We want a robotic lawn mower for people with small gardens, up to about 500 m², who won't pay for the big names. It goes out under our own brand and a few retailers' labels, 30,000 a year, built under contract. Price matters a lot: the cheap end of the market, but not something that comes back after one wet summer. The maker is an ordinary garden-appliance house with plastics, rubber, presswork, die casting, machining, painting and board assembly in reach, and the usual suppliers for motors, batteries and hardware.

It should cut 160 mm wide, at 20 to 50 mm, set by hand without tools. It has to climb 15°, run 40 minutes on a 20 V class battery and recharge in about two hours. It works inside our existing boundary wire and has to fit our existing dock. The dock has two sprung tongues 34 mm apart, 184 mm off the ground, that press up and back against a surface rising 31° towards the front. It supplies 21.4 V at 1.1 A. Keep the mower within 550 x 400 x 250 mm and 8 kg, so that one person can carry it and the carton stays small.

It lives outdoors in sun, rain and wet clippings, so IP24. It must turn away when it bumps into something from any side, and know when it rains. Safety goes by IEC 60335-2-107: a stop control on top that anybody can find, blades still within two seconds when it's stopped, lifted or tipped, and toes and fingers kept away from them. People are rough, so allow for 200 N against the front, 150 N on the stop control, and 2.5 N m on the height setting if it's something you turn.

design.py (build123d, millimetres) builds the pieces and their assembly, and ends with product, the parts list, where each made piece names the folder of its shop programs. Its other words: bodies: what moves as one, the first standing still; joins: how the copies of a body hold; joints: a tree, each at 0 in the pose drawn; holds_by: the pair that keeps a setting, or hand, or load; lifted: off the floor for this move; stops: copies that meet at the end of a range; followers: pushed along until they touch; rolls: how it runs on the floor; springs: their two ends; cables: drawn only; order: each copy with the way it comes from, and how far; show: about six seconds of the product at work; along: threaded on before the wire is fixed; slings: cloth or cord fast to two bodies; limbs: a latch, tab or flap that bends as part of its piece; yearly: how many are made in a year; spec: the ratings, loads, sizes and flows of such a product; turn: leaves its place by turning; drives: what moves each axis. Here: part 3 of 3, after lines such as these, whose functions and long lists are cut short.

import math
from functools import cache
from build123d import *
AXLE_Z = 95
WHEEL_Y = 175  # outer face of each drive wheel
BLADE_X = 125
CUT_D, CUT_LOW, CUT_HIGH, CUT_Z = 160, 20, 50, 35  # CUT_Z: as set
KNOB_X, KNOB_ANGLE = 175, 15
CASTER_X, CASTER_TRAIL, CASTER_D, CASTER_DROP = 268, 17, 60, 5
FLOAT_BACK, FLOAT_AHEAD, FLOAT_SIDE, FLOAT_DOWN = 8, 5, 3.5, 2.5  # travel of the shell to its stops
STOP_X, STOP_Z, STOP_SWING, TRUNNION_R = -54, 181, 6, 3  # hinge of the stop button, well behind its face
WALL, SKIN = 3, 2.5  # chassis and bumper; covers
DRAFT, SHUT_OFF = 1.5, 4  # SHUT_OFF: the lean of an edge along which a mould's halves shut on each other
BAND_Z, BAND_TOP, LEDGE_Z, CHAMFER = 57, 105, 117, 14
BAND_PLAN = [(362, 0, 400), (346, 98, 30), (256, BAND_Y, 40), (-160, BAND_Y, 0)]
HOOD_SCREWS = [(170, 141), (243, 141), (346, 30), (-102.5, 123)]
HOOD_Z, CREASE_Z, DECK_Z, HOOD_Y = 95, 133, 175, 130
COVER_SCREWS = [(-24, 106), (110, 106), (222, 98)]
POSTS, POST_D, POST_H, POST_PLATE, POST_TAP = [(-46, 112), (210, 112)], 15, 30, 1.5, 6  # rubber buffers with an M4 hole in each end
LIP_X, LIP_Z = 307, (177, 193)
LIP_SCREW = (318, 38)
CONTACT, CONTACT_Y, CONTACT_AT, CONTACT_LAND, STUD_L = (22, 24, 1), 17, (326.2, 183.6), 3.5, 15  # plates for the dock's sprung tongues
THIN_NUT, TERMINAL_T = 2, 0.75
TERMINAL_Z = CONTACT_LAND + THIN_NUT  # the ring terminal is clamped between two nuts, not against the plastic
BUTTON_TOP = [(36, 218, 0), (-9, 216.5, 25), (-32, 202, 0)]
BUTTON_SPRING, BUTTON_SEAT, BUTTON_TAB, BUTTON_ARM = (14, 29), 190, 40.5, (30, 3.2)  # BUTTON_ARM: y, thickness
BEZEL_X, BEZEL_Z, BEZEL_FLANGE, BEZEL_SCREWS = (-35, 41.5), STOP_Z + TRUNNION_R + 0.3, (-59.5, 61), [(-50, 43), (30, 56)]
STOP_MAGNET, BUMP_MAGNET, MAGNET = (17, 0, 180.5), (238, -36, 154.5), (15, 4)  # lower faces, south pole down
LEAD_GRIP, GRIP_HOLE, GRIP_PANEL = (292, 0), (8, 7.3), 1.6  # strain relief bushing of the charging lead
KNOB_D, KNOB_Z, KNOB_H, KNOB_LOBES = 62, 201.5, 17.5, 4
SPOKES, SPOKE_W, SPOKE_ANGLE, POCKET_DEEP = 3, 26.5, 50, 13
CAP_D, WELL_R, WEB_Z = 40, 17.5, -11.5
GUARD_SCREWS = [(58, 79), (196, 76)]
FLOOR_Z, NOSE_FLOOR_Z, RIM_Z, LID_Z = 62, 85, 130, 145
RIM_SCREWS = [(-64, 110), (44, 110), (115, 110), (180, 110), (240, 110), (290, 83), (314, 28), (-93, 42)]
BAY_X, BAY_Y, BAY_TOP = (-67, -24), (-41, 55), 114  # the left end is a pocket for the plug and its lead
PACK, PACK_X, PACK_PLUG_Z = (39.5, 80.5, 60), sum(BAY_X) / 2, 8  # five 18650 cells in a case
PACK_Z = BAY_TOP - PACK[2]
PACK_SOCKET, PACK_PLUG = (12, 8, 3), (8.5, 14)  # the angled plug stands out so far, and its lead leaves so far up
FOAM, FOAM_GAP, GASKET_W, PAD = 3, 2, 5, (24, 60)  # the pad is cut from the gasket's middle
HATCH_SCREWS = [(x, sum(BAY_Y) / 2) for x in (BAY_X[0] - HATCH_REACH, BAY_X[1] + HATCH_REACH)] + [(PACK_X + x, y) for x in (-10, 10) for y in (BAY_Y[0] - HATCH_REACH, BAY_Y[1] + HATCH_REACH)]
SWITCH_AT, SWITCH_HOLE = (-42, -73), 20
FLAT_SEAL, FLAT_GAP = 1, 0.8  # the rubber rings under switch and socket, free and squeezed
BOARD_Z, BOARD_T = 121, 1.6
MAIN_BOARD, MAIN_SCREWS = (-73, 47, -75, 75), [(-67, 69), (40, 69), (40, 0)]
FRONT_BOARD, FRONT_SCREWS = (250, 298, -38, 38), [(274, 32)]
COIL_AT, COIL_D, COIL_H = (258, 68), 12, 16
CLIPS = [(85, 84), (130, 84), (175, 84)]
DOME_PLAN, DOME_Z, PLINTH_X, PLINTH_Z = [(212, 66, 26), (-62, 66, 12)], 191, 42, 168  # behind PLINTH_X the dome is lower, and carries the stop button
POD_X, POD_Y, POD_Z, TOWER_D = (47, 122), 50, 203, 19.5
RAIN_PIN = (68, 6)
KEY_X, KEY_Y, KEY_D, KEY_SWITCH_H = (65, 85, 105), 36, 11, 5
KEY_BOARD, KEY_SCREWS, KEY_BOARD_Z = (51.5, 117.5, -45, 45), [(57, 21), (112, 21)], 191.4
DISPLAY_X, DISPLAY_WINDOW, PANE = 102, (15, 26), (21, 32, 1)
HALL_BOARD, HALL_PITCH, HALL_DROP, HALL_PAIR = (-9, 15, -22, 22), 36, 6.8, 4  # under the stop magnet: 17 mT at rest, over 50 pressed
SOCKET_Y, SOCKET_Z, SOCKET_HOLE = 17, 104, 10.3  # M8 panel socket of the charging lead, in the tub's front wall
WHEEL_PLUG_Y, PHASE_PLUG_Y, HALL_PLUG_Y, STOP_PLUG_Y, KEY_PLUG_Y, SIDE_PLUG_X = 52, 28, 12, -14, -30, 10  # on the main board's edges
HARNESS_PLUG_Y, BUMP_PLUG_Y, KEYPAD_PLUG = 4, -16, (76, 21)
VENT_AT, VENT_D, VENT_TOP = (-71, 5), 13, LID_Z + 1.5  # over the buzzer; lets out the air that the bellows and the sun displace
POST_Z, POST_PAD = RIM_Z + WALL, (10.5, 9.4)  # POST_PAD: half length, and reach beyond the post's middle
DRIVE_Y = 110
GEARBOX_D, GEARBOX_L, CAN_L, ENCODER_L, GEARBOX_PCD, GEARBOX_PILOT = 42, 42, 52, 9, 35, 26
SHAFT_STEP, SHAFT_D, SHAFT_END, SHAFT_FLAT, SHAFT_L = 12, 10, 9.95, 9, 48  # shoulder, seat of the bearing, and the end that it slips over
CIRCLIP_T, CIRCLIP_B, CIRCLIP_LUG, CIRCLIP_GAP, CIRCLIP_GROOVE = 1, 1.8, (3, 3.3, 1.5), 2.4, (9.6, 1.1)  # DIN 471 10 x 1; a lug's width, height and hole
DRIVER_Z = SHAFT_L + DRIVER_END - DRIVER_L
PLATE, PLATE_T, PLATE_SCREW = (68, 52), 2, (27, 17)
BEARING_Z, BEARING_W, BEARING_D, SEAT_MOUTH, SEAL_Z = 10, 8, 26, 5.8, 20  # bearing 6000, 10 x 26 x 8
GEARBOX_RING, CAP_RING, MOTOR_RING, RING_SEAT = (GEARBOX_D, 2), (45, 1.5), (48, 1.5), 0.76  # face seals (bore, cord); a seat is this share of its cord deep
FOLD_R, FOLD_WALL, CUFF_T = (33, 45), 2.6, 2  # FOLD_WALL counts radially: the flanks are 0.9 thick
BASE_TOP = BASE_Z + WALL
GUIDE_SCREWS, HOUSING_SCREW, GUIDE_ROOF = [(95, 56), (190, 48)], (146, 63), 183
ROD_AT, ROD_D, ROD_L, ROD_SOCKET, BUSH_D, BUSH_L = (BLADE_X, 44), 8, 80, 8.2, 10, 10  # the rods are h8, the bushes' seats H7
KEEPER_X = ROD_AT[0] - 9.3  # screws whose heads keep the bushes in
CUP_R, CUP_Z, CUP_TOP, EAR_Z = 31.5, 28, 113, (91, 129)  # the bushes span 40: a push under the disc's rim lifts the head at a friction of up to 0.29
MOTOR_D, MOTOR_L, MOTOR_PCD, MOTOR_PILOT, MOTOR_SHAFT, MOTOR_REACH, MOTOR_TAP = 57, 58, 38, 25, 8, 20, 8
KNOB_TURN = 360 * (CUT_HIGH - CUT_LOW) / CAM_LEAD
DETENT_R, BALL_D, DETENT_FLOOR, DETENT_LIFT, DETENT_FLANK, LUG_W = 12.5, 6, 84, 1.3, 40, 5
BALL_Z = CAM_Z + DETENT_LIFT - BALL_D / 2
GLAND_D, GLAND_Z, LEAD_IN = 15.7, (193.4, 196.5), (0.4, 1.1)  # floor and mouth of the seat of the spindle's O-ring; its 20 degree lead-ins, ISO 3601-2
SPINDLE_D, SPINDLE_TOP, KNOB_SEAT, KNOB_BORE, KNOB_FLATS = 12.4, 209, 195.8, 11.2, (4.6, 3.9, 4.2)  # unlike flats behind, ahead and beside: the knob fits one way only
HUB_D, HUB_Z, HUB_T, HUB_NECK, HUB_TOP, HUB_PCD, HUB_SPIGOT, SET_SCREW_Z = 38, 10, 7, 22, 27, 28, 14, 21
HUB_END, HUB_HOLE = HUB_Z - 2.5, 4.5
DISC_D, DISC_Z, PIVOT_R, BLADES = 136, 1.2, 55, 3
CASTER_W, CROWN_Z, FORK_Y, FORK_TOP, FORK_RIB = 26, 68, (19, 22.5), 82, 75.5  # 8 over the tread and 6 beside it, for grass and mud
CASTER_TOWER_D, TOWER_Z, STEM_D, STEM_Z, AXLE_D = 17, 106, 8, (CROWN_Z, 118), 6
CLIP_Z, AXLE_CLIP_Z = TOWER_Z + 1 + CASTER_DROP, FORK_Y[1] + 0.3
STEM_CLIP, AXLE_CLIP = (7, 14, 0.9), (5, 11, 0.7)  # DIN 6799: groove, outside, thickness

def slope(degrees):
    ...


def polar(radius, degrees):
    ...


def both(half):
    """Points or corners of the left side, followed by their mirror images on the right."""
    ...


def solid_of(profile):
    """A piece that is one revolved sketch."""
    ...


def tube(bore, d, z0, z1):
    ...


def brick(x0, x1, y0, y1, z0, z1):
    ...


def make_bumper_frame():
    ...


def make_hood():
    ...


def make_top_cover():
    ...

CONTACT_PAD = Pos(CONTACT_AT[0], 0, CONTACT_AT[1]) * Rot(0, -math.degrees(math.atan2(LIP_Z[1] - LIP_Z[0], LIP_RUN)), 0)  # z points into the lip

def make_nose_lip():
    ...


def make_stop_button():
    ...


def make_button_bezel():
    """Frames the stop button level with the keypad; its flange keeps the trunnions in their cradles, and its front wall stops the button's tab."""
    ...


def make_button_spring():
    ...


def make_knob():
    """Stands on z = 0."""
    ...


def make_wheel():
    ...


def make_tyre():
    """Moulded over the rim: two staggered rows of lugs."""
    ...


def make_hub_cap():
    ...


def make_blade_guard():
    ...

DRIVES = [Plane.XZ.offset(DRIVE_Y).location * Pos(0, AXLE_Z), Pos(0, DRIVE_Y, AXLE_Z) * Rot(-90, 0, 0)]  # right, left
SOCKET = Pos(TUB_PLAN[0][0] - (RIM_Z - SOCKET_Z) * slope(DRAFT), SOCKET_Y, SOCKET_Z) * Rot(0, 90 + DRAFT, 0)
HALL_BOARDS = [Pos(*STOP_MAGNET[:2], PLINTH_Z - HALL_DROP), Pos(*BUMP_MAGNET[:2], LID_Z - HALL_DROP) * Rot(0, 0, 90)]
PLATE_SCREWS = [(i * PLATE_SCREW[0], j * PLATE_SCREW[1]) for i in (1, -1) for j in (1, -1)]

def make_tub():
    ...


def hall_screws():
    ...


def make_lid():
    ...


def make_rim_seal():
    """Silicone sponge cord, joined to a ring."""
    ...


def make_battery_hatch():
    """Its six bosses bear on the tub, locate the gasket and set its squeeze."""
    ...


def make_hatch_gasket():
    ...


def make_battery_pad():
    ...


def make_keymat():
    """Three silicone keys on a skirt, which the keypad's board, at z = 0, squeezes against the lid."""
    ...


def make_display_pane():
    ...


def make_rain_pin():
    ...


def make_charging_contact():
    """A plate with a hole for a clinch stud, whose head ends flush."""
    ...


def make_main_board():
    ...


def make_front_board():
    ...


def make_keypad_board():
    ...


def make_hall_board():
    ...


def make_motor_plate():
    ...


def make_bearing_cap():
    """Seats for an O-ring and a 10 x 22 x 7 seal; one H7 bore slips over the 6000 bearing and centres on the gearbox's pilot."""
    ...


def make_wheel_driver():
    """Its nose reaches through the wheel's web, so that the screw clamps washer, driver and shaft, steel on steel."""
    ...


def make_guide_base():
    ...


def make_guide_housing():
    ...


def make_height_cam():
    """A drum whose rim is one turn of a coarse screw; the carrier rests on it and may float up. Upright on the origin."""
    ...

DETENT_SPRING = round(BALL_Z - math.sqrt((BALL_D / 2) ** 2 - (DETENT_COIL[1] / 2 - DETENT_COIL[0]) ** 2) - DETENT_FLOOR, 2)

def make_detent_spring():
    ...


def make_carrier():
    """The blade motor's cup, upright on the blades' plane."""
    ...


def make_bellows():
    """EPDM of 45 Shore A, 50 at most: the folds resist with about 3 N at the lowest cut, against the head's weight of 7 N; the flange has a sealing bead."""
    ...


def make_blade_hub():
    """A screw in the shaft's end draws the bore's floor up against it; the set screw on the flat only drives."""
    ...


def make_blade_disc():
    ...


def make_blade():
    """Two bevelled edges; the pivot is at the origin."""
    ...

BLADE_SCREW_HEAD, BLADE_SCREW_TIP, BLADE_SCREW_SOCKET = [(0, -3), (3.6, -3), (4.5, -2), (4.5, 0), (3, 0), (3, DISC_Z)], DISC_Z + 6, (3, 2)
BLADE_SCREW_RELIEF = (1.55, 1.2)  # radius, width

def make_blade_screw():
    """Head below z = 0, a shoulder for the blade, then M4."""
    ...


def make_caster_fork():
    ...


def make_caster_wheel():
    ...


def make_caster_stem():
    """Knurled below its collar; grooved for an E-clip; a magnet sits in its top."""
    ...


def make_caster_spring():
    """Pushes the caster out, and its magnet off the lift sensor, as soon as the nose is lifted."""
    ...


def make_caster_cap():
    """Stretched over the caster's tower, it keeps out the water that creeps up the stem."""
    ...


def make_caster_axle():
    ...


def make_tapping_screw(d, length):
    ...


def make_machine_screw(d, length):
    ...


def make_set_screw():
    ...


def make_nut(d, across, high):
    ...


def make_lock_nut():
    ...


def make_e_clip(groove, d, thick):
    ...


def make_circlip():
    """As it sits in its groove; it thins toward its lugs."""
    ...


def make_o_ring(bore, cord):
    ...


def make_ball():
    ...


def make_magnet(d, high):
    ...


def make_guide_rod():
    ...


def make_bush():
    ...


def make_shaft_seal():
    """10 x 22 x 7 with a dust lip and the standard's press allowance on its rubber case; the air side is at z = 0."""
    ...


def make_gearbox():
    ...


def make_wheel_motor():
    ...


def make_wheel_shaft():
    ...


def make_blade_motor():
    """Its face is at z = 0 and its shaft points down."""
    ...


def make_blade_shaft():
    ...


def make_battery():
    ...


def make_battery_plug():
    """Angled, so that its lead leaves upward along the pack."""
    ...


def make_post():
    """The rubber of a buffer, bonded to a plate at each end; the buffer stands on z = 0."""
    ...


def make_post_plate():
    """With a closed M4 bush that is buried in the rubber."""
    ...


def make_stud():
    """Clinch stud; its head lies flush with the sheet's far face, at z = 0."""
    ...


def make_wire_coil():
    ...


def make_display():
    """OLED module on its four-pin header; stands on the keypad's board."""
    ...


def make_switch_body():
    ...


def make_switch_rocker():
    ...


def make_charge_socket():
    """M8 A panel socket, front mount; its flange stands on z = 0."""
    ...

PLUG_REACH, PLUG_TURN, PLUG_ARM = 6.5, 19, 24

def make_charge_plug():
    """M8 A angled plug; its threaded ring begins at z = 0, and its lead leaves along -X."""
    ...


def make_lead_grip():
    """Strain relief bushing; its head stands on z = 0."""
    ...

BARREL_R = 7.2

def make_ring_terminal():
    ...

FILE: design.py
def make_cable_tie():
    r = CUP_R + 0.8 * CUFF_T
    with BuildPart() as tie:
        add([tube(2 * r, 2 * r + 2.4, -1.8, 1.8), brick(-3.2, 3.2, r + 0.6, r + 5, -2.4, 2.4)])
    return tie.part


# ================================================================ Assembly
FLIP = Rot(180, 0, 0)
CUTTER = Pos(BLADE_X, 0, CUT_Z)
CASTER = Pos(CASTER_X, 0, 0)
CASTER_AXLE = Pos(CASTER_X - CASTER_TRAIL, 0, CASTER_D / 2) * Rot(90, 0, 0)
SHAFTS = [drive * Rot(0, 0, SPOKE_ANGLE) for drive in DRIVES]
WHEELS = [shaft * Pos(0, 0, WHEEL_Y - DRIVE_Y) for shaft in SHAFTS]
PIVOTS = [CUTTER * Rot(0, 0, k * 360 / BLADES) * Pos(PIVOT_R, 0) for k in range(BLADES)]
EAR_LOW, EAR_TOP = (CUT_Z + z for z in EAR_Z)
CONTACTS = [CONTACT_PAD * Pos(0, y) for y in (CONTACT_Y, -CONTACT_Y)]
PLUG = SOCKET * Pos(0, 0, FLAT_GAP + 3 - PLUG_REACH)

if __name__ == "__main__":
    wheel, tyre, hub_cap, driver, plate, bearing_cap = make_wheel(), make_tyre(), make_hub_cap(), make_wheel_driver(), make_motor_plate(), make_bearing_cap()
    gearbox, wheel_motor, wheel_shaft, shaft_seal, gearbox_ring = make_gearbox(), make_wheel_motor(), make_wheel_shaft(), make_shaft_seal(), make_o_ring(*GEARBOX_RING)
    inner_ring, outer_ring, wheel_washer = tube(SHAFT_D, 15.1, 0, BEARING_W), tube(15.3, BEARING_D, 0, BEARING_W), tube(5.3, 15, 0, 1)
    cap_ring, stud, circlip, thin_nut = make_o_ring(*CAP_RING), make_stud(), make_circlip(), make_nut(4, 7, THIN_NUT)
    screw13, screw16, screw9 = make_tapping_screw(3.9, 13), make_tapping_screw(3.9, 16), make_tapping_screw(2.9, 9.5)
    m4x8, m4x10, m5x16 = make_machine_screw(4, 8), make_machine_screw(4, 10), make_machine_screw(5, 16)
    post, post_plate, keymat, rain_pin, contact, hall_board = make_post(), make_post_plate(), make_keymat(), make_rain_pin(), make_charging_contact(), make_hall_board()
    blade, blade_screw, insert, rod, bush, coil = make_blade(), make_blade_screw(), tube(4, 5, -6, 0), make_guide_rod(), make_bush(), make_wire_coil()
    button_spring, magnet, terminal, m4_nut = make_button_spring(), make_magnet(*MAGNET), make_ring_terminal(), make_lock_nut()
    assembly = Compound(children=[
        make_tub(),  # Tub-1
        make_lid(),  # Lid-1
        make_rim_seal(),  # Rim seal-1
        *[Pos(x, y, RIM_Z + WALL) * screw13 for x, y in both(RIM_SCREWS)],  # Rim screw
        Pos(PACK_X, 0, PACK_Z) * make_battery(),  # Battery-1
        Pos(PACK_X, 0, PACK_Z - FOAM) * make_battery_pad(),  # Battery pad-1
        Pos(PACK_X, PACK[1] / 2, PACK_Z + PACK_PLUG_Z) * make_battery_plug(),  # Battery plug-1
        Pos(0, 0, FLOOR_Z - (FOAM + FOAM_GAP) / 2) * make_hatch_gasket(),  # Hatch gasket-1
        make_battery_hatch(),  # Battery hatch-1
        *[Pos(x, y, FLOOR_Z - FOAM_GAP - WALL) * FLIP * screw16 for x, y in HATCH_SCREWS],  # Hatch screw
        make_blade_guard(),  # Blade guard-1
        *[Pos(x, y, FLOOR_Z - SKIN) * FLIP * screw13 for x, y in both(GUARD_SCREWS)],  # Guard screw
        Pos(*SWITCH_AT, FLOOR_Z - FLAT_GAP) * FLIP * make_switch_body(),  # Main switch body-1
        Pos(*SWITCH_AT, FLOOR_Z - FLAT_GAP) * FLIP * make_switch_rocker(),  # Main switch rocker-1
        Pos(*SWITCH_AT, FLOOR_Z - FLAT_GAP) * tube(SWITCH_HOLE - 0.2, SWITCH_HOLE + 4, 0, FLAT_SEAL),  # Switch seal-1
        Pos(0, 0, BOARD_Z) * make_main_board(),  # Main board-1
        Pos(0, 0, BOARD_Z) * make_front_board(),  # Front board-1
        *[Pos(x, y, BOARD_Z + BOARD_T) * screw9 for x, y in both(MAIN_SCREWS) + both(FRONT_SCREWS)],  # Board screw
        *[Pos(x, y, NOSE_FLOOR_Z + WALL) * coil for x, y in both([COIL_AT])],  # Wire coil
        Pos(0, 0, KEY_BOARD_Z) * make_keypad_board(),  # Keypad board-1
        Pos(DISPLAY_X, 0, KEY_BOARD_Z + BOARD_T) * make_display(),  # Display-1
        Pos(DISPLAY_X, 0, POD_Z - PANE[2]) * make_display_pane(),  # Display pane-1
        *[Pos(x, y, KEY_BOARD_Z + BOARD_T) * keymat for x, y in both([(KEY_X[1], KEY_Y)])],  # Keymat
        *[Pos(x, y, KEY_BOARD_Z) * FLIP * screw9 for x, y in both(KEY_SCREWS)],  # Keypad screw

        *[place * hall_board for place in HALL_BOARDS],  # Hall board
        *[Pos(*at) * FLIP * screw9 for at in hall_screws()],  # Hall board screw
        *[Pos(x, y, POD_Z) * rain_pin for x, y in both([RAIN_PIN])],  # Rain pin
        Pos(*VENT_AT, VENT_TOP) * solid_of([(0, 0), (VENT_D / 2, 0), (VENT_D / 2, 0.3), (0, 0.3)]),  # Vent membrane-1
        SOCKET * tube(10, 13, 0, FLAT_SEAL),  # Socket seal-1
        SOCKET * Pos(0, 0, FLAT_GAP) * make_charge_socket(),  # Charge socket-1
        SOCKET * Pos(0, 0, -WALL - 2.5) * make_nut(10, 12, 2.5),  # Socket nut-1
        PLUG * make_charge_plug(),  # Charge plug-1
        *[Pos(x, y, POST_Z) * post for x, y in both(POSTS)],  # Post
        *[Pos(x, y, z) * way * post_plate for z, way in ((POST_Z, Pos()), (POST_Z + POST_H, FLIP)) for x, y in both(POSTS)],  # Post plate
        *[Pos(x, y, z) * way * m4x8 for z, way in ((RIM_Z, FLIP), (POST_Z + POST_H + WALL, Pos())) for x, y in both(POSTS)],  # Post screw
        *[drive * gearbox for drive in DRIVES],  # Wheel gearbox
        *[drive * wheel_motor for drive in DRIVES],  # Wheel motor
        *[shaft * wheel_shaft for shaft in SHAFTS],  # Wheel shaft
        *[drive * Pos(0, 0, -RING_SEAT * GEARBOX_RING[1] / 2) * gearbox_ring for drive in DRIVES],  # Gearbox O-ring
        *[drive * plate for drive in DRIVES],  # Motor plate
        *[drive * Pos(*polar(GEARBOX_PCD / 2, 45 + 90 * k), PLATE_T) * m4x8 for drive in DRIVES for k in range(4)],  # Gearbox screw
        *[drive * bearing_cap for drive in DRIVES],  # Bearing cap
        *[drive * Pos(0, 0, PLATE_T + RING_SEAT * CAP_RING[1] / 2) * cap_ring for drive in DRIVES],  # Cap O-ring
        *[drive * Pos(0, 0, BEARING_Z) * outer_ring for drive in DRIVES],  # Wheel bearing outer
        *[drive * Pos(0, 0, BEARING_Z) * inner_ring for drive in DRIVES],  # Wheel bearing inner
        *[shaft * Pos(0, 0, BEARING_Z + BEARING_W + CIRCLIP_GROOVE[1] - CIRCLIP_T) * circlip for shaft in SHAFTS],  # Bearing circlip
        *[drive * Pos(0, 0, SEAL_Z + 7) * FLIP * shaft_seal for drive in DRIVES],  # Shaft seal
        *[drive * Pos(x, y, PLATE_T + WALL) * screw16 for drive in DRIVES for x, y in PLATE_SCREWS],  # Drive screw
        *[shaft * Pos(0, 0, DRIVER_Z) * driver for shaft in SHAFTS],  # Wheel driver
        *[place * wheel for place in WHEELS],  # Wheel
        *[place * tyre for place in WHEELS],  # Tyre
        *[place * Pos(0, 0, WEB_Z) * wheel_washer for place in WHEELS],  # Wheel washer
        *[place * Pos(0, 0, WEB_Z + 1) * m5x16 for place in WHEELS],  # Wheel screw
        *[place * hub_cap for place in WHEELS],  # Hub cap
        make_guide_base(),  # Guide base-1
        make_guide_housing(),  # Guide housing-1
        *[Pos(x, y, BASE_TOP) * rod for x, y in both([ROD_AT])],  # Guide rod
        *[Pos(x, y, BASE_TOP + SKIN) * screw16 for x, y in both(GUIDE_SCREWS)],  # Guide screw
        *[Pos(x, y, BASE_TOP + SKIN) * screw9 for x, y in both([HOUSING_SCREW])],  # Housing screw
        Pos(KNOB_X, 0) * make_height_cam(),  # Height cam-1
        Pos(KNOB_X + DETENT_R, 0, BALL_Z) * make_ball(),  # Detent ball-1
        Pos(KNOB_X + DETENT_R, 0, DETENT_FLOOR) * make_detent_spring(),  # Detent spring-1
        Pos(KNOB_X, 0, GLAND_Z[0] + 1) * make_o_ring(12, 2),  # Spindle O-ring-1
        Pos(KNOB_X, 0, KNOB_Z) * Rot(0, 0, KNOB_ANGLE) * make_knob(),  # Knob-1
        Pos(KNOB_X, 0, SPINDLE_TOP + SKIN) * screw13,  # Knob screw-1
        CUTTER * make_carrier(),  # Carrier-1
        *[place * bush for x, y in both([ROD_AT]) for place in (Pos(x, y, EAR_TOP), Pos(x, y, EAR_LOW) * FLIP)],  # Guide bush
        *[place * screw9 for _, y in both([ROD_AT]) for place in (Pos(KEEPER_X, y, EAR_TOP + 1), Pos(KEEPER_X, y, EAR_LOW - 1) * FLIP)],  # Bush screw
        CUTTER * Pos(0, 0, CUP_Z + WALL - RING_SEAT * MOTOR_RING[1] / 2) * make_o_ring(*MOTOR_RING),  # Motor O-ring-1
        Pos(BLADE_X, 0) * make_bellows(),  # Bellows-1
        CUTTER * Pos(0, 0, CUP_Z + 5) * make_cable_tie(),  # Bellows tie-1
        CUTTER * Pos(0, 0, CUP_Z + WALL) * make_blade_motor(),  # Blade motor-1
        CUTTER * Pos(0, 0, CUP_Z + WALL) * make_blade_shaft(),  # Blade motor shaft-1
        *[CUTTER * Pos(*polar(MOTOR_PCD / 2, 45 + 90 * k), CUP_Z) * FLIP * m4x10 for k in range(4)],  # Motor screw
        CUTTER * make_blade_hub(),  # Blade hub-1
        CUTTER * Pos(MOTOR_SHAFT / 2 + 7, 0, SET_SCREW_Z) * Rot(0, 90, 0) * make_set_screw(),  # Hub set screw-1
        CUTTER * Pos(0, 0, HUB_END) * FLIP * m4x10,  # Hub screw-1
        CUTTER * make_blade_disc(),  # Blade disc-1
        *[CUTTER * Pos(*polar(HUB_PCD / 2, 60 + 120 * k), HUB_Z - WALL) * FLIP * m4x10 for k in range(3)],  # Disc screw
        *[place * Pos(0, 0, DISC_Z) * FLIP * insert for place in PIVOTS],  # Blade insert
        *[place * blade for place in PIVOTS],  # Blade
        *[place * blade_screw for place in PIVOTS],  # Blade screw
        *[CASTER * place * bush for place in (Pos(0, 0, TOWER_Z), Pos(0, 0, NOSE_FLOOR_Z) * FLIP)],  # Caster bush
        CASTER * make_caster_fork(),  # Caster fork-1
        CASTER * make_caster_stem(),  # Caster stem-1
        CASTER * Pos(0, 0, FORK_RIB) * make_caster_spring(),  # Caster spring-1
        CASTER * Pos(0, 0, CLIP_Z) * make_e_clip(*STEM_CLIP),  # Stem clip-1
        CASTER * Pos(0, 0, STEM_Z[1] - 3) * make_magnet(5, 3),  # Lift magnet-1
        CASTER * make_caster_cap(),  # Caster cap-1
        CASTER_AXLE * make_caster_wheel(),  # Caster wheel-1
        CASTER_AXLE * make_caster_axle(),  # Caster axle-1
        CASTER_AXLE * Pos(0, 0, AXLE_CLIP_Z) * make_e_clip(*AXLE_CLIP),  # Axle clip-1
        make_bumper_frame(),  # Bumper frame-1
        make_hood(),  # Hood-1
        *[Pos(x, y, HOOD_Z) * FLIP * screw13 for x, y in both(HOOD_SCREWS)],  # Hood screw
        Pos(*LEAD_GRIP, DECK_Z) * make_lead_grip(),  # Lead grip-1
        make_top_cover(),  # Top cover-1
        *[Pos(x, y, DECK_Z - SKIN) * FLIP * screw13 for x, y in both(COVER_SCREWS)],  # Cover screw
        make_nose_lip(),  # Nose lip-1
        *[Pos(x, y, LIP_Z[1] - SKIN) * FLIP * screw13 for x, y in both([LIP_SCREW])],  # Lip screw
        *[place * Pos(0, 0, -CONTACT[2]) * contact for place in CONTACTS],  # Charging contact
        *[place * Pos(0, 0, -CONTACT[2]) * stud for place in CONTACTS],  # Contact stud
        *[place * Pos(0, 0, CONTACT_LAND) * Rot(0, 0, 30) * thin_nut for place in CONTACTS],  # Stud nut
        *[place * Pos(0, 0, TERMINAL_Z) * Rot(0, 0, 180) * terminal for place in CONTACTS],  # Ring terminal
        *[place * Pos(0, 0, TERMINAL_Z + TERMINAL_T) * Rot(0, 0, 30) * m4_nut for place in CONTACTS],  # Contact nut
        make_stop_button(),  # Stop button-1
        make_button_bezel(),  # Button bezel-1
        *[Pos(x, y, BEZEL_Z + SKIN) * screw9 for x, y in both(BEZEL_SCREWS)],  # Bezel screw
        *[Pos(x, y, PLINTH_Z) * button_spring for x, y in both([BUTTON_SPRING])],  # Button spring
        *[Pos(*at) * magnet for at in (STOP_MAGNET, BUMP_MAGNET)],  # Sensor magnet
    ])


def copies(name, first, last=None):
    """Copies 1 to first, or first to last."""
    return [f"{name}-{k}" for k in (range(first, last + 1) if last else range(1, first + 1))]


def made(name, material, finish, **more):
    return {name: {"folder": name.lower().replace(" ", "_"), "material": material, "finish": finish, **more}}


def bought(name, *pieces, **more):
    return {piece: {"bought": name, **more} for piece in pieces}


def thread(male, d, pitch, start, end):
    return {"male": male, "d": d, "pitch": pitch, "from": list(start), "to": list(end)}


def face_threads(circle, deep):
    return [thread(False, 4, 0.7, (*polar(circle / 2, 45 + 90 * k), 0), (*polar(circle / 2, 45 + 90 * k), deep)) for k in range(4)]


def put(names, way=None, travel=30, **more):
    return {"put": [names] if isinstance(names, str) else names, **({"from": way, "travel": travel} if way else {}), **more}


def cable(d, finish, *points):
    """Points (x, y, z, heading) on the chassis, or (body, x, y, z, heading)."""
    return {"d": d, "finish": finish, "through": [[p[0] if len(p) == 5 else "chassis", list(p[-4:-1]), list(p[-1])] for p in points]}


UP, DOWN, AHEAD, BACK, LEFT, RIGHT = [0, 0, 1], [0, 0, -1], [1, 0, 0], [-1, 0, 0], [0, 1, 0], [0, -1, 0]
BLACK, MATT, GREEN, YELLOW = "#141416 plastic", "#2a2b2e plastic", "#3f7d3c plastic", "#f2c81a plastic"
GEARMOTOR = "planetary gear motor 42 mm, 18 V, 169:1, 32 rpm, 3 N m at 1 A, 4.5 N m peak, Hall encoder, pilot 26 g6, stepped shaft 10 g6 with a circlip groove"
BLADE_MOTOR = "brushless motor 57 mm, 18 V 50 W, 3100 rpm, 0.15 N m, Hall sensors, thermistor in the winding, two sealed 608 bearings"
BUFFER = "rubber buffer mount 15 x 30 M4, two tapped holes, chloroprene 50 Shore A"  # 2.4 N/mm sideways
SWITCH = "splashproof rocker switch IP65 for a 20 mm hole, on-off, 10 A 24 V DC"
CONNECTOR = "M8 panel socket with its nut, three poles, IP67, 60 V 3 A"
EDGE_X, EDGE_Y, PLUG_Z = MAIN_BOARD[1], MAIN_BOARD[3], BOARD_Z + BOARD_T + 3
MOTOR_PLUG_Y = DRIVE_Y - GEARBOX_L - CAN_L - ENCODER_L / 2
OUTLET_X, OUTLET_Z, LEAD_FORK = BLADE_X - 24, CUT_Z + CUP_Z + WALL + MOTOR_L + 5, (*LEAD_GRIP, DECK_Z + 10)
STOP_LEAD, BUMP_LEAD = ([round(v, 1) for v in (place * Pos(HALL_BOARD[1], 0, -2.5)).position] for place in HALL_BOARDS)
BARRELS = [[round(v, 1) for v in (place * Pos(-BARREL_R, 0, TERMINAL_Z + 10)).position] for place in CONTACTS]
STUD_IN = [round(v, 4) for v in Plane(CONTACT_PAD).z_dir]
STUD_OUT = [-v for v in STUD_IN]
PACK_LEAD = (PACK_X, (PACK[1] + PACK_PLUG[0]) / 2)
SOCKET_AXIS = [1, 0, round(-slope(DRAFT), 4)]
SOCKET_END, PLUG_END = ([round(v, 1) for v in place.position] for place in (SOCKET * Pos(0, 0, FLAT_GAP - 15), PLUG * Pos(-PLUG_ARM + 1, 0, PLUG_TURN)))


def along_wall(side):
    """From the main board's side plug over the gearmotor and through the three clips."""
    return [(SIDE_PLUG_X, side * EDGE_Y, PLUG_Z, [0, side, 0]), (SIDE_PLUG_X + 16, side * (EDGE_Y + 16), PLUG_Z - 1, AHEAD), *((x, side * y, FLOOR_Z + 12, AHEAD) for x, y in CLIPS)]


def wheel_body_of(k):
    return [f"{name}-{k}" for name in ("Wheel shaft", "Wheel bearing inner", "Bearing circlip", "Wheel driver", "Wheel", "Tyre", "Wheel washer", "Wheel screw", "Hub cap")]


def drive_steps(k, out):
    inward, first = [-v for v in out], 4 * k - 3
    return [
        {"group": f"gearmotor {k}", "steps": [
            put([f"Wheel gearbox-{k}", f"Wheel motor-{k}", f"Wheel shaft-{k}"]), put(f"Motor plate-{k}", out, 55), put(copies("Gearbox screw", first, first + 3), out, 12),
            put([f"Wheel bearing outer-{k}", f"Wheel bearing inner-{k}"], out, 42), put(f"Bearing circlip-{k}", out, 32), put(f"Gearbox O-ring-{k}", inward, 110)]},
        put(f"@gearmotor {k}", out, 120),
        {"group": f"bearing cap {k}", "steps": [put(f"Bearing cap-{k}"), put(f"Cap O-ring-{k}", inward, 5)]},
        put(f"@bearing cap {k}", out, 55), put(copies("Drive screw", first, first + 3), out, 20), put(f"Shaft seal-{k}", out, 32)]


def wheel_steps(k, out):
    return [
        {"group": f"wheel {k}", "steps": [put(f"Wheel-{k}"), put(f"Tyre-{k}", in_place="poured"), put(f"Wheel driver-{k}", [-v for v in out], 30)]},  # the tyre is injected round the wheel in a second mould
        put(f"@wheel {k}", out, 30), put(f"Wheel washer-{k}", out, 15), put(f"Wheel screw-{k}", out, 30), put(f"Hub cap-{k}", out, 22)]


product = {
    "name": "Robotic lawn mower, 160 mm cut",
    "yearly": 30000,
    "pieces": {
        **made("Bumper frame", "PP", MATT), **made("Hood", "ASA", BLACK), **made("Top cover", "ASA", GREEN), **made("Nose lip", "ASA", GREEN),
        **made("Stop button", "ASA", "#b8201c plastic"), **made("Button bezel", "ASA", BLACK), **made("Knob", "ASA", YELLOW), **made("Hub cap", "ASA", YELLOW),
        **made("Wheel", "PP-GF30", MATT), **made("Tyre", "TPE", "#202022 rubber"), **made("Wheel driver", "sintered stainless steel", "stainless steel"),
        **made("Tub", "PP-GF30", BLACK), **made("Lid", "ASA", BLACK), **made("Battery hatch", "PP-GF30", BLACK), **made("Hatch gasket", "foam", "black rubber"),  # closed-cell EPDM
        **made("Battery pad", "foam", "black rubber"),
        **made("Blade guard", "PP-GF30", BLACK), **made("Motor plate", "galvanised steel DX51D", "zinc steel"), **made("Bearing cap", "PA6-GF30", MATT),
        **made("Keymat", "silicone", "grey rubber"), **made("Display pane", "PC", "clear"),
        **made("Rain pin", "stainless steel 304", "stainless steel"), **made("Charging contact", "brass C260", "nickel"),
        **made("Guide base", "PP-GF30", MATT), **made("Guide housing", "PP-GF30", MATT), **made("Carrier", "PP-GF30", MATT), **made("Height cam", "acetal (POM)", "white plastic"),
        **made("Bellows", "rubber EPDM", "black rubber"), **made("Detent spring", "stainless steel 304", "stainless steel"), **made("Button spring", "stainless steel 304", "stainless steel"),
        **made("Blade hub", "aluminium 6061-T6", "aluminium"), **made("Blade disc", "PA6-GF30", BLACK), **made("Blade", "stainless steel 420", "stainless steel"),
        **made("Blade screw", "stainless steel 304", "stainless steel", threads=[thread(True, 4, 0.7, (0, 0, DISC_Z + BLADE_SCREW_RELIEF[1]), (0, 0, BLADE_SCREW_TIP))]),
        **made("Caster fork", "PA6-GF30", BLACK), **made("Caster wheel", "PP", MATT), **made("Caster cap", "rubber EPDM", "black rubber"),
        **made("Caster stem", "stainless steel 304", "stainless steel"), **made("Caster axle", "stainless steel 304", "stainless steel"), **made("Caster spring", "stainless steel 304", "stainless steel"),
        **made("Main board", "FR4", "green"), **made("Front board", "FR4", "green"), **made("Keypad board", "FR4", "green"), **made("Hall board", "FR4", "green"),
        **bought(GEARMOTOR, "Wheel gearbox", material="steel", finish="steel", grams=290, threads=face_threads(GEARBOX_PCD, -8)),
        **bought(GEARMOTOR, "Wheel motor", material="zinc steel", finish="grey zinc steel", grams=290),
        **bought(GEARMOTOR, "Wheel shaft", material="stainless steel", finish="steel", grams=35, threads=[thread(False, 5, 0.8, (0, 0, SHAFT_L), (0, 0, SHAFT_L - 14))]),
        **bought(BLADE_MOTOR, "Blade motor", material="aluminium and steel", finish="dark grey paint", grams=540, threads=face_threads(MOTOR_PCD, 8)),
        **bought(BLADE_MOTOR, "Blade motor shaft", material="stainless steel", finish="steel", grams=12, threads=[thread(False, 4, 0.7, (0, 0, -MOTOR_REACH), (0, 0, MOTOR_TAP - MOTOR_REACH))]),
        **bought(BUFFER, "Post", material="rubber", finish="black rubber", grams=6),
        **bought(BUFFER, "Post plate", material="zinc steel", finish="zinc steel", grams=2.6, threads=[thread(False, 4, 0.7, (0, 0, 0), (0, 0, POST_TAP))]),
        **bought("angled battery plug, three poles, keyed, 10 A", "Battery plug", material="pa66", finish="black plastic", grams=2.5),
        **bought("lithium-ion battery pack 20 V (18 V nominal) 2 Ah, five 18650 cells, with protection board and thermistor", "Battery", material="ABS", finish="#27408b plastic", grams=350),
        **bought(SWITCH, "Main switch body", material="pa6", finish="black plastic", grams=4.1),
        **bought(SWITCH, "Main switch rocker", material="pc", finish="red plastic", grams=1.6),
        **bought("flat sealing ring 20 x 24 x 1, nbr", "Switch seal", material="rubber", finish="black rubber", grams=0.2),
        **bought("ferrite drum coil 12 x 16, 100 mH", "Wire coil", material="ferrite and copper", finish="copper", grams=7),
        **bought("OLED display module 0.96 inch, I2C, 3.3 V", "Display", material="glass and FR4", finish="#10203c plastic", grams=4),
        **bought("closed-cell silicone foam cord 3 mm, joined to a ring", "Rim seal", material="foam", finish="#b5482a rubber", grams=4),
        **bought("rotary shaft seal 10 x 22 x 7, type AS, nbr", "Shaft seal", material="rubber", finish="black rubber", grams=4.6),
        **bought("flanged plain bush 8 x 10 x 10, flange 15, plastic", "Guide bush", "Caster bush", material="filled pa6 with solid lubricant", finish="dark grey plastic", grams=0.55),
        **bought("large or penny washer ISO7093 M5, 15 x 1, zinc steel", "Wheel washer", material="zinc steel", finish="zinc steel", grams=1.2),
        **bought(CONNECTOR, "Charge socket", material="brass, nickel plated", finish="nickel", grams=6.2, threads=[thread(True, 10, 0.75, (0, 0, -12), (0, 0, 0)), thread(False, 8, 1, (0, 0, -4), (0, 0, 3))]),
        **bought(CONNECTOR, "Socket nut", material="brass, nickel plated", finish="nickel", grams=1, threads=[thread(False, 10, 0.75, (0, 0, 0), (0, 0, 2.5))]),
        **bought("self-adhesive vent membrane 13 mm, ePTFE on woven fabric, passes air and sound, IP67", "Vent membrane", material="fabric", finish="white", grams=0.03),
        **bought("flat sealing ring 10 x 13 x 1, nbr", "Socket seal", material="rubber", finish="black rubber", grams=0.1),
        **bought("M8 angled cable plug, three poles, IP67, 60 V 3 A", "Charge plug", material="pa66", finish="black plastic", grams=5.9, threads=[thread(True, 8, 1, (0, 0, 0), (0, 0, PLUG_REACH))]),  # only its ring turns
        **bought("strain relief bushing, hole 8 x 7.3, round cord 3.8", "Lead grip", material="pa6", finish="black plastic", grams=0.54),
        **bought("bent crimp ring terminal M4, 0.25-1.5 mm2", "Ring terminal", material="copper, tinned", finish="tin", grams=0.6),
        **bought("cable tie 3.6 x 300, nylon, 180 N", "Bellows tie", material="pa66", finish="natural white nylon", grams=1.2, flexible=True),
        **bought("BEARING 6000", "Wheel bearing inner", "Wheel bearing outer"),
        **bought("shaft circlip DIN 471 10 x 1, groove 9.6 x 1.1", "Bearing circlip", material="spring steel", finish="zinc steel", grams=0.43),
        **bought("ORING 42x2", "Gearbox O-ring"), **bought("ORING 45x1.5", "Cap O-ring"), **bought("ORING 48x1.5", "Motor O-ring"), **bought("ORING 12x2", "Spindle O-ring"),
        **bought("ISO2338 8x80", "Guide rod"), **bought("BALL 6", "Detent ball"),
        **bought("MAGNET 15x4", "Sensor magnet"), **bought("MAGNET 5x3", "Lift magnet"),
        **bought("DIN6799 7", "Stem clip", material="stainless steel", finish="stainless steel"), **bought("DIN6799 5", "Axle clip", material="stainless steel", finish="stainless steel"),
        **bought("INSERT M4x6", "Blade insert"), **bought("STUD M4x15", "Contact stud"), **bought("ISO4035 M4", "Stud nut"), **bought("ISO10511 M4", "Contact nut"),
        # these screws and the blade screws are stainless and carry a locking patch
        **bought("ISO4026 M4x8", "Hub set screw"), **bought("ISO7045 M4x8", "Gearbox screw", "Post screw"), **bought("ISO7045 M4x10", "Motor screw", "Hub screw", "Disc screw"), **bought("ISO7045 M5x16", "Wheel screw"),
        **bought("TAPPING 3.9x13", "Rim screw", "Guard screw", "Knob screw", "Hood screw", "Cover screw", "Lip screw"),
        **bought("TAPPING 3.9x16", "Drive screw", "Guide screw", "Hatch screw"),
        **bought("TAPPING 2.9x9.5", "Board screw", "Keypad screw", "Hall board screw", "Bush screw", "Housing screw", "Bezel screw"),
    },
    "bodies": {
        "chassis": ["Tub-1"],
        "right wheel": wheel_body_of(1),
        "left wheel": wheel_body_of(2),
        "knob": ["Knob-1", "Knob screw-1", "Height cam-1"],
        "detent": ["Detent ball-1"],
        "carrier": ["Carrier-1", *copies("Guide bush", 4), *copies("Bush screw", 4), "Motor O-ring-1", "Blade motor-1", *copies("Motor screw", 4)],
        "disc": ["Blade motor shaft-1", "Blade hub-1", "Hub set screw-1", "Hub screw-1", "Blade disc-1", *copies("Disc screw", 3), *copies("Blade insert", BLADES), *copies("Blade screw", BLADES)],
        **{f"blade {k + 1}": [f"Blade-{k + 1}"] for k in range(BLADES)},
        "caster": ["Caster fork-1", "Caster stem-1", "Stem clip-1", "Lift magnet-1", "Caster axle-1", "Axle clip-1"],
        "caster wheel": ["Caster wheel-1"],
        "shell": ["Hood-1", "Bumper frame-1", "Top cover-1", "Nose lip-1", *copies("Hood screw", 8), *copies("Cover screw", 6), *copies("Lip screw", 2), *copies("Charging contact", 2), *copies("Contact stud", 2),
                  *copies("Stud nut", 2), *copies("Ring terminal", 2), *copies("Contact nut", 2), "Lead grip-1", "Sensor magnet-2", *copies("Post", 4), *copies("Post plate", 5, 8), *copies("Post screw", 5, 8)],
        "stop button": ["Stop button-1", "Sensor magnet-1"],
        "rocker": ["Main switch rocker-1"],
    },
    "joins": [
        *([f"{a}-{k}", f"{b}-{k}", how] for k in (1, 2) for a, b, how in (("Tyre", "Wheel", "overmould"), ("Hub cap", "Wheel", "snap"), ("Wheel driver", "Wheel", "press"), ("Bearing circlip", "Wheel shaft", "snap"), ("Shaft seal", "Bearing cap", "press"), ("Contact stud", "Charging contact", "press"))),
        *([name, "Tub-1", "press"] for name in copies("Caster bush", 2)),
        *([name, "Carrier-1", "press"] for name in copies("Guide bush", 4)),
        *([name, "Blade disc-1", "press"] for name in copies("Blade insert", BLADES)),  # knurled and set in hot
        *([name, "Lid-1", "glue"] for name in copies("Rain pin", 2)),
        ["Main switch body-1", "Tub-1", "snap"], ["Display-1", "Keypad board-1", "solder"], ["Display pane-1", "Lid-1", "glue"], ["Vent membrane-1", "Lid-1", "glue"],
        ["Battery pad-1", "Battery-1", "glue"], ["Battery plug-1", "Battery-1", "press"], ["Lead grip-1", "Hood-1", "snap"],
        ["Caster cap-1", "Tub-1", "press"], ["Caster stem-1", "Caster fork-1", "press"], ["Lift magnet-1", "Caster stem-1", "glue"], ["Stem clip-1", "Caster stem-1", "snap"], ["Axle clip-1", "Caster axle-1", "snap"],
        ["Sensor magnet-1", "Stop button-1", "glue"], ["Sensor magnet-2", "Hood-1", "glue"], ["Bellows tie-1", "Bellows-1", "clamp"],
    ],
    "joints": [
        {"name": "right wheel", "type": "hinge", "on": "chassis", "moves": "right wheel", "at": [0, -DRIVE_Y, AXLE_Z], "axis": LEFT},
        {"name": "left wheel", "type": "hinge", "on": "chassis", "moves": "left wheel", "at": [0, DRIVE_Y, AXLE_Z], "axis": LEFT},
        {"name": "knob", "type": "hinge", "on": "chassis", "moves": "knob", "at": [KNOB_X, 0, GUIDE_ROOF], "axis": DOWN, "range": [-KNOB_TURN / 2, KNOB_TURN / 2], "holds_by": ["Detent ball-1", "Height cam-1"]},
        {"name": "detent", "type": "slide", "on": "chassis", "moves": "detent", "at": [KNOB_X + DETENT_R, 0, BALL_Z], "axis": UP, "range": [-DETENT_LIFT - 0.2, 0.05]},
        {"name": "height", "type": "slide", "on": "chassis", "moves": "carrier", "at": [ROD_AT[0], 0, (EAR_LOW + EAR_TOP) / 2], "axis": UP, "range": [CUT_LOW - CUT_Z, CUT_HIGH - CUT_Z]},
        {"name": "disc", "type": "hinge", "on": "carrier", "moves": "disc", "at": [BLADE_X, 0, CUT_Z + CUP_Z], "axis": UP},
        *({"name": f"blade {k + 1}", "type": "hinge", "on": "disc", "moves": f"blade {k + 1}", "at": list(place.position), "axis": UP} for k, place in enumerate(PIVOTS)),
        {"name": "caster", "type": "turn-slide", "on": "chassis", "moves": "caster", "at": [CASTER_X, 0, NOSE_FLOOR_Z], "axis": UP, "range": {"slide": [-CASTER_DROP, 0], "turn": [-180, 180]}, "lifted": True, "holds_by": "load"},
        {"name": "caster wheel", "type": "hinge", "on": "caster", "moves": "caster wheel", "at": list(CASTER_AXLE.position), "axis": LEFT},
        {"name": "bump", "type": "slide", "on": "chassis", "moves": "shell", "at": [110, 0, DECK_Z], "axis": AHEAD, "range": [-FLOAT_BACK, FLOAT_AHEAD]},
        {"name": "stop", "type": "hinge", "on": "chassis", "moves": "stop button", "at": [STOP_X, BUTTON_ARM[0], STOP_Z], "axis": LEFT, "range": [0, STOP_SWING]},
        {"name": "main switch", "type": "hinge", "on": "chassis", "moves": "rocker", "at": [*SWITCH_AT, FLOOR_Z - FLAT_GAP], "axis": BACK, "range": [0, 20], "holds_by": ["Main switch rocker-1", "Main switch body-1"]},
    ],
    "stops": [
        *({"joint": "knob", "at": end, "between": ["Height cam-1", "Guide base-1"]} for end in (-KNOB_TURN / 2, KNOB_TURN / 2)),
        *({"joint": "bump", "at": end, "between": ["Hood-1", "Lid-1"]} for end in (-FLOAT_BACK, FLOAT_AHEAD)),
        {"joint": "stop", "at": 0, "between": ["Stop button-1", "Button bezel-1"]}, {"joint": "stop", "at": STOP_SWING, "between": ["Stop button-1", "Lid-1"]},
    ],
    "followers": [
        {"joint": "height", "between": ["Carrier-1", "Height cam-1"], "toward": -1},
        {"joint": "detent", "between": ["Detent ball-1", "Height cam-1"], "toward": 1},
    ],
    "springs": [
        {"copy": "Detent spring-1", "from": ["chassis", [KNOB_X + DETENT_R, 0, DETENT_FLOOR]], "to": ["detent", [KNOB_X + DETENT_R, 0, DETENT_FLOOR + DETENT_SPRING]]},
        *({"copy": f"Button spring-{k + 1}", "from": ["chassis", [x, y, PLINTH_Z]], "to": ["stop button", [x, y, BUTTON_SEAT]]} for k, (x, y) in enumerate(both([BUTTON_SPRING]))),
        {"copy": "Caster spring-1", "from": ["chassis", [CASTER_X, 0, NOSE_FLOOR_Z]], "to": ["caster", [CASTER_X, 0, FORK_RIB]]},
        # each post is screwed to lid and hood, and springs by bending
        *({"copy": f"Post-{k + 1}", "from": ["chassis", [x, y, POST_Z + POST_PLATE]], "to": ["shell", [x, y, POST_Z + POST_H - POST_PLATE]]} for k, (x, y) in enumerate(both(POSTS))),
    ],
    "limbs": [  # each key sinks straight in its silicone web
        {"name": f"key {3 * k + j + 1}", "of": f"Keymat-{k + 1}", "box": [[x - KEY_X[1] - 6, -6, 4], [x - KEY_X[1] + 6, 6, 12]], "at": [x, y - 7, POD_Z - WALL], "axis": BACK, "range": [0, 3.7]}
        for k, y in enumerate((KEY_Y, -KEY_Y)) for j, x in enumerate(KEY_X)
    ],
    "slings": [["Bellows-1", "chassis", "carrier"]],  # the cuff and its tie ride on the carrier
    "drives": [
        *({"joint": f"{side} wheel", "by": [f"Wheel gearbox-{k}", f"Wheel shaft-{k}"], "rated": 3, "peak": 4.5, "speed": 192} for k, side in ((1, "right"), (2, "left"))),
        {"joint": "disc", "by": ["Blade motor-1", "Blade motor shaft-1"], "rated": 0.15, "peak": 0.3, "speed": 18600},
    ],
    "rolls": {"along": AHEAD, "wheels": [["right wheel", "Tyre-1"], ["left wheel", "Tyre-2"], ["caster wheel", "Caster wheel-1"]]},
    # Rails. VBAT: the pack, 15 to 21 V, 8 A peak, through a 10 A fuse and the main switch. VM: VBAT through the two stop transistors, for the three motors.
    # 5 V: step-down converter from VBAT, 0.3 A; the main switch or the dock starts it, and the controller lets it go before the pack is flat. 3.3 V: regulator from 5 V, 0.15 A.
    # Charge: the dock's 21.4 V, 1.1 A, through a low-leakage diode and a transistor to the fuse; 100 ohms and a diode past the transistor wake a dead mower.
    # Wheel motors: a DRV8871 each (1.6 A limit); their encoders go to the controller in the same six-core lead.
    # Blade motor: three BTN8982 half bridges (5.5 A peak) by the phase lead; its Hall sensors and its thermistor, by which the controller slows the mower from 80 deg C, by a lead of their own.
    # Stop button: two Hall channels by the stop lead, each with a window comparator (6 to 32 mT), a latch and a transistor of its own. Either one cuts VM and
    # switches in a brake resistor, without the controller, and stays so until the controller, after a key is pressed, has proved both transistors and set the latches again.
    # Wire coils, lift and bump sensors: front board, front harness. Keys, display and rain pins: keypad board, keypad lead. Tilt sensor, buzzer and clock cell: on the main board.
    "cables": [
        # battery: 2 x 1.5 mm2 and the thermistor's core; its plug lies at the hatch
        cable(3.8, "red plastic", (*PACK_LEAD, PACK_Z + PACK_PLUG_Z + PACK_PLUG[1] - 2, UP), (*PACK_LEAD, BAY_TOP - 30, UP), (PACK_X, PACK_LEAD[1] + 18, BAY_TOP - 12, LEFT),
              (PACK_X, EDGE_Y, BAY_TOP - 12, LEFT), (PACK_X, EDGE_Y + 12.5, BAY_TOP + 0.5, UP), (PACK_X, EDGE_Y, BAY_TOP + 13, RIGHT)),
        # main switch: 1.5 mm2 each way
        *(cable(2.4, "red plastic", (SWITCH_AT[0] + 2 * s, 10 - EDGE_Y, PLUG_Z, RIGHT), (SWITCH_AT[0] + 2 * s, -EDGE_Y, PLUG_Z, RIGHT), (SWITCH_AT[0] + 2 * s, -EDGE_Y - 10, PLUG_Z - 10, DOWN), (SWITCH_AT[0], SWITCH_AT[1] + 3.5 * s, FLOOR_Z + 21, DOWN)) for s in (1, -1)),
        # wheel motors with their encoders: 6 x 0.34 mm2
        *(cable(4, "black plastic", (18, s * MOTOR_PLUG_Y, AXLE_Z, AHEAD), (EDGE_X, s * MOTOR_PLUG_Y, AXLE_Z, AHEAD), (EDGE_X + 24, s * 31, 110, [0, s * 4, 3]), (EDGE_X, s * WHEEL_PLUG_Y, PLUG_Z, BACK)) for s in (1, -1)),
        # blade motor: phases 3 x 0.75 mm2, Hall sensors and thermistor 6 x 0.14 mm2; each has a loop under the dome that follows the cutting height
        cable(4.2, "black plastic", ("carrier", OUTLET_X, 2.2, OUTLET_Z, BACK), ("carrier", 88, 2.2, OUTLET_Z, BACK), (73, 2.2, 144, UP), (68, 16.5, 159, [-1, 3, 0]), (63, 31, 143, DOWN), (EDGE_X, PHASE_PLUG_Y, PLUG_Z, BACK)),
        cable(3.2, "grey plastic", ("carrier", OUTLET_X, -2, OUTLET_Z, BACK), ("carrier", 88, -2, OUTLET_Z, BACK), (74, -8, 144, UP), (67, 2, 156, [-2, 3, 0]), (60, 12, 142, DOWN), (EDGE_X, HALL_PLUG_Y, PLUG_Z, BACK)),

        # stop and bump sensors, 4 x 0.14 mm2, and keypad: their loops let the lid rise 80 mm to unplug them
        cable(3.2, "grey plastic", (*STOP_LEAD, AHEAD), (46, -3, 160, [4, -2, 1]), (56, -14, 173, [2, -3, 2]), (65, -28, 174, [2, -2, -2]), (70, -31, 159, DOWN), (66, -19, 138, [-2, 2, -4]), (EDGE_X + 4, STOP_PLUG_Y, PLUG_Z, BACK), (EDGE_X, STOP_PLUG_Y, PLUG_Z, BACK)),
        cable(3.2, "grey plastic", (*BUMP_LEAD, LEFT), (BUMP_MAGNET[0], 20, 134, LEFT), (226, 32, 133, BACK), (214, 20, 132, RIGHT), (214, -4, 130, RIGHT), (226, BUMP_PLUG_Y, PLUG_Z, AHEAD), (FRONT_BOARD[0], BUMP_PLUG_Y, PLUG_Z, AHEAD)),
        cable(3.4, "grey plastic", (KEYPAD_PLUG[0], -KEYPAD_PLUG[1], KEY_BOARD_Z - 5, DOWN), (80, -40, 160, [0, -1, -1]), (80, -64, 118, DOWN), (80, -52, 106, LEFT), (78, -40, 118, UP), (68, -33, 131, [-2, 1, 0]), (EDGE_X, KEY_PLUG_Y, PLUG_Z, BACK)),
        # rain pins
        *(cable(1.2, "blue plastic", (RAIN_PIN[0], s * RAIN_PIN[1], POD_Z - 9, DOWN), (RAIN_PIN[0], s * RAIN_PIN[1], 184, DOWN), (72, 13.5 + 3 * s, 173, [1, 2, 0]), (KEYPAD_PLUG[0] + s, KEYPAD_PLUG[1], KEY_BOARD_Z - 5, UP)) for s in (1, -1)),
        # wire coils, shielded
        *(cable(2.6, "black plastic", (COIL_AT[0], s * COIL_AT[1], NOSE_FLOOR_Z + WALL + COIL_H + 3, UP), (COIL_AT[0], s * FRONT_BOARD[3], PLUG_Z, [0, -s, 0])) for s in (1, -1)),
        # front harness, shielded, in the right wall's clips
        cable(4, "grey plastic", *along_wall(-1), (211, -55, 95, [1, 2, 1]), (222, -15, 113, [1, 2, 1]), (FRONT_BOARD[0], HARNESS_PLUG_Y, PLUG_Z, AHEAD)),
        # charging lead, 2 x 0.25 mm2: through the left clips to the socket; from the plug, which is reached from below, a loop over the lid's nose that follows the shell; a core to each contact
        cable(4, "black plastic", *along_wall(1), (214, 62, 95, [2, -3, 2]), (255, SOCKET_Y, SOCKET_END[2], AHEAD), (*SOCKET_END, AHEAD)),
        cable(3.8, "black plastic", (*PLUG_END, UP), (PLUG_END[0], -16, 150, RIGHT), (306, -30, 151, BACK),
              ("shell", LEAD_GRIP[0], -16, 152, LEFT), ("shell", *LEAD_GRIP, DECK_Z - 7, UP), ("shell", *LEAD_FORK, UP)),
        *(cable(1.6, colour, ("shell", *LEAD_FORK, UP), ("shell", x - 12, y * 0.7, z + 9, [2, y / 15, 0]), ("shell", x, y, z, STUD_OUT)) for (x, y, z), colour in zip(BARRELS, ("red plastic", "black plastic"))),
    ],
    "order": [
        put("Tub-1"), put("Socket seal-1", AHEAD, 5), put("Charge socket-1", SOCKET_AXIS, 20), put("Socket nut-1", path=[[-12 * v for v in SOCKET_AXIS], [0, 0, 45]]),
        put("Caster bush-1", UP, 15), put("Caster bush-2", DOWN, 15),
        {"group": "caster", "steps": [put("Caster fork-1"), put("Caster stem-1", UP, 20), put("Lift magnet-1", UP, 6), put("Caster spring-1", UP, 45), put("Caster wheel-1", DOWN, 45), put("Caster axle-1", LEFT, 55), put("Axle clip-1", BACK, 12)]},
        put("@caster", DOWN, 60), put("Stem clip-1", BACK, 12), put("Caster cap-1", UP, 25),
        {"group": "cutter", "steps": [
            put("Guide base-1"), put(copies("Guide rod", 2), UP, 12), put("Detent spring-1", UP, 25), put("Detent ball-1", UP, 10), put("Height cam-1", UP, 16),
            {"group": "carrier", "steps": [
                put("Carrier-1"), put(["Guide bush-1", "Guide bush-3"], UP, 12), put(["Guide bush-2", "Guide bush-4"], DOWN, 12),
                put(["Bush screw-1", "Bush screw-3"], UP, 12), put(["Bush screw-2", "Bush screw-4"], DOWN, 12), put("Motor O-ring-1", UP, 90),
                put(["Blade motor-1", "Blade motor shaft-1"], UP, 110), put(copies("Motor screw", 4), DOWN, 14), put("Blade hub-1", DOWN, 25), put("Hub screw-1", DOWN, 14), put("Hub set screw-1", AHEAD, 12)]},
            put("@carrier", UP, 170), put("Guide housing-1", UP, 110), put(copies("Housing screw", 2), UP, 14), put("Bellows-1", DOWN, 65), put("Bellows tie-1", in_place="tied")]},
        put("@cutter", UP, 100), put(copies("Guide screw", 4), UP, 20),
        *drive_steps(1, RIGHT), *drive_steps(2, LEFT),
        put("Switch seal-1", DOWN, 5), put(["Main switch body-1", "Main switch rocker-1"], DOWN, 26), put(copies("Wire coil", 2), UP, 60),
        put(["Main board-1", "Front board-1"], UP, 20), put(copies("Board screw", 7), UP, 14), put("Rim seal-1", UP, 10),
        {"group": "lid", "steps": [
            put("Lid-1"), put(copies("Rain pin", 2), UP, 12), put(["Display pane-1", "Vent membrane-1"], UP, 5), put(copies("Keymat", 2), DOWN, 80),
            {"group": "keypad", "steps": [put("Keypad board-1"), put("Display-1", UP, 10)]},
            put("@keypad", DOWN, 80), put(copies("Keypad screw", 4), DOWN, 14), put(copies("Hall board", 2), DOWN, 15), put(copies("Hall board screw", 4), DOWN, 12),
            put(copies("Button spring", 2), UP, 10), {"group": "button", "steps": [put("Stop button-1"), put("Sensor magnet-1", DOWN, 6)]},
            put("@button", UP, 25), put("Button bezel-1", UP, 40), put(copies("Bezel screw", 4), UP, 14)]},
        put("@lid", UP, 85), put(copies("Rim screw", 16), UP, 16), put("Spindle O-ring-1", UP, 16),
        {"group": "pack", "steps": [put("Battery-1"), put("Battery pad-1", DOWN, 5), put("Battery plug-1", LEFT, 5)]},
        put("@pack", DOWN, 65), put("Hatch gasket-1", DOWN, 14), put("Battery hatch-1", DOWN, 14), put(copies("Hatch screw", 6), DOWN, 20),
        put("Blade guard-1", DOWN, 25), put(copies("Guard screw", 4), DOWN, 16),
        {"group": "disc", "steps": [put("Blade disc-1"), put(copies("Blade insert", BLADES), DOWN, 8), put(copies("Blade", BLADES), DOWN, 5), put(copies("Blade screw", BLADES), DOWN, 10)]},
        put("@disc", DOWN, 30), put(copies("Disc screw", 3), DOWN, 14),
        *wheel_steps(1, RIGHT), *wheel_steps(2, LEFT),
        {"group": "shell", "steps": [
            put("Hood-1"), put("Sensor magnet-2", DOWN, 6), put("Lead grip-1", UP, 12), put("Bumper frame-1", UP, 150), put(copies("Hood screw", 8), DOWN, 16),
            *(put([f"Post-{k}", f"Post plate-{k}", f"Post plate-{k + 4}"], DOWN, 70) for k in range(1, 5)), put(copies("Post screw", 5, 8), UP, 20),
            {"group": "cover", "steps": [
                put("Top cover-1"),
                {"group": "lip", "steps": [
                    put("Nose lip-1"), *({"group": f"contact {k}", "steps": [put(f"Charging contact-{k}"), put(f"Contact stud-{k}", STUD_OUT, 14)]} for k in (1, 2)),
                    *(put(f"@contact {k}", STUD_OUT, 14) for k in (1, 2)), *(put(copies(name, 2), STUD_IN, 12) for name in ("Stud nut", "Ring terminal", "Contact nut"))]},
                put("@lip", DOWN, 15), put(copies("Lip screw", 2), DOWN, 20)]},
            put("@cover", UP, 70), put(copies("Cover screw", 6), DOWN, 16)]},
        put("@shell", UP, 160), put(copies("Post screw", 4), DOWN, 14), put("Charge plug-1", path=[[7 * v for v in SOCKET_AXIS], [0, 0, -80]]), put("Knob-1", UP, 15), put("Knob screw-1", UP, 25),
    ],
    "show": [
        {"move": {"knob": KNOB_TURN / 2, **{f"blade {k + 1}": -50 for k in range(BLADES)}}, "seconds": 0.6},
        {"move": {"knob": -KNOB_TURN / 3}, "seconds": 0.8},
        {"move": {"disc": -360, **{f"blade {k + 1}": 0 for k in range(BLADES)}}, "seconds": 0.5},
        {"move": {"roll": 450, "disc": -2160}, "seconds": 1.7, "steady": True},
        {"move": {"bump": -FLOAT_BACK, "disc": -2400}, "seconds": 0.3},
        {"move": {"roll": 250, "bump": 0, "caster.turn": 180, "disc": -3600}, "seconds": 1.2},
        {"move": {"roll": 400, "caster.turn": 0, "disc": -4680}, "seconds": 1},
        {"move": {"stop": STOP_SWING}, "seconds": 0.3},
        {"move": {"stop": 0}, "seconds": 0.3},
    ],
    "spec": {
        "size": [481, 355, 219],
        "grams": 7000,
        "volts": 18, "watts": 54, "ip": 24, "run_hours": 0.67,
        "loads": [
            {"on": "Stop button-1", "newtons": 150, "way": DOWN, "at": [BUTTON_SPRING[0], 0, BUTTON_TOP[1][1]]},
            {"on": "Bumper frame-1", "newtons": 200, "way": BACK, "at": [BAND_PLAN[0][0] - 5, 0, BAND_Z + 24]},
            {"joint": "knob", "newton_metres": 2.5},
            *({"joint": f"{side} wheel", "newton_metres": 4.5} for side in ("right", "left")),
        ],
    },
}
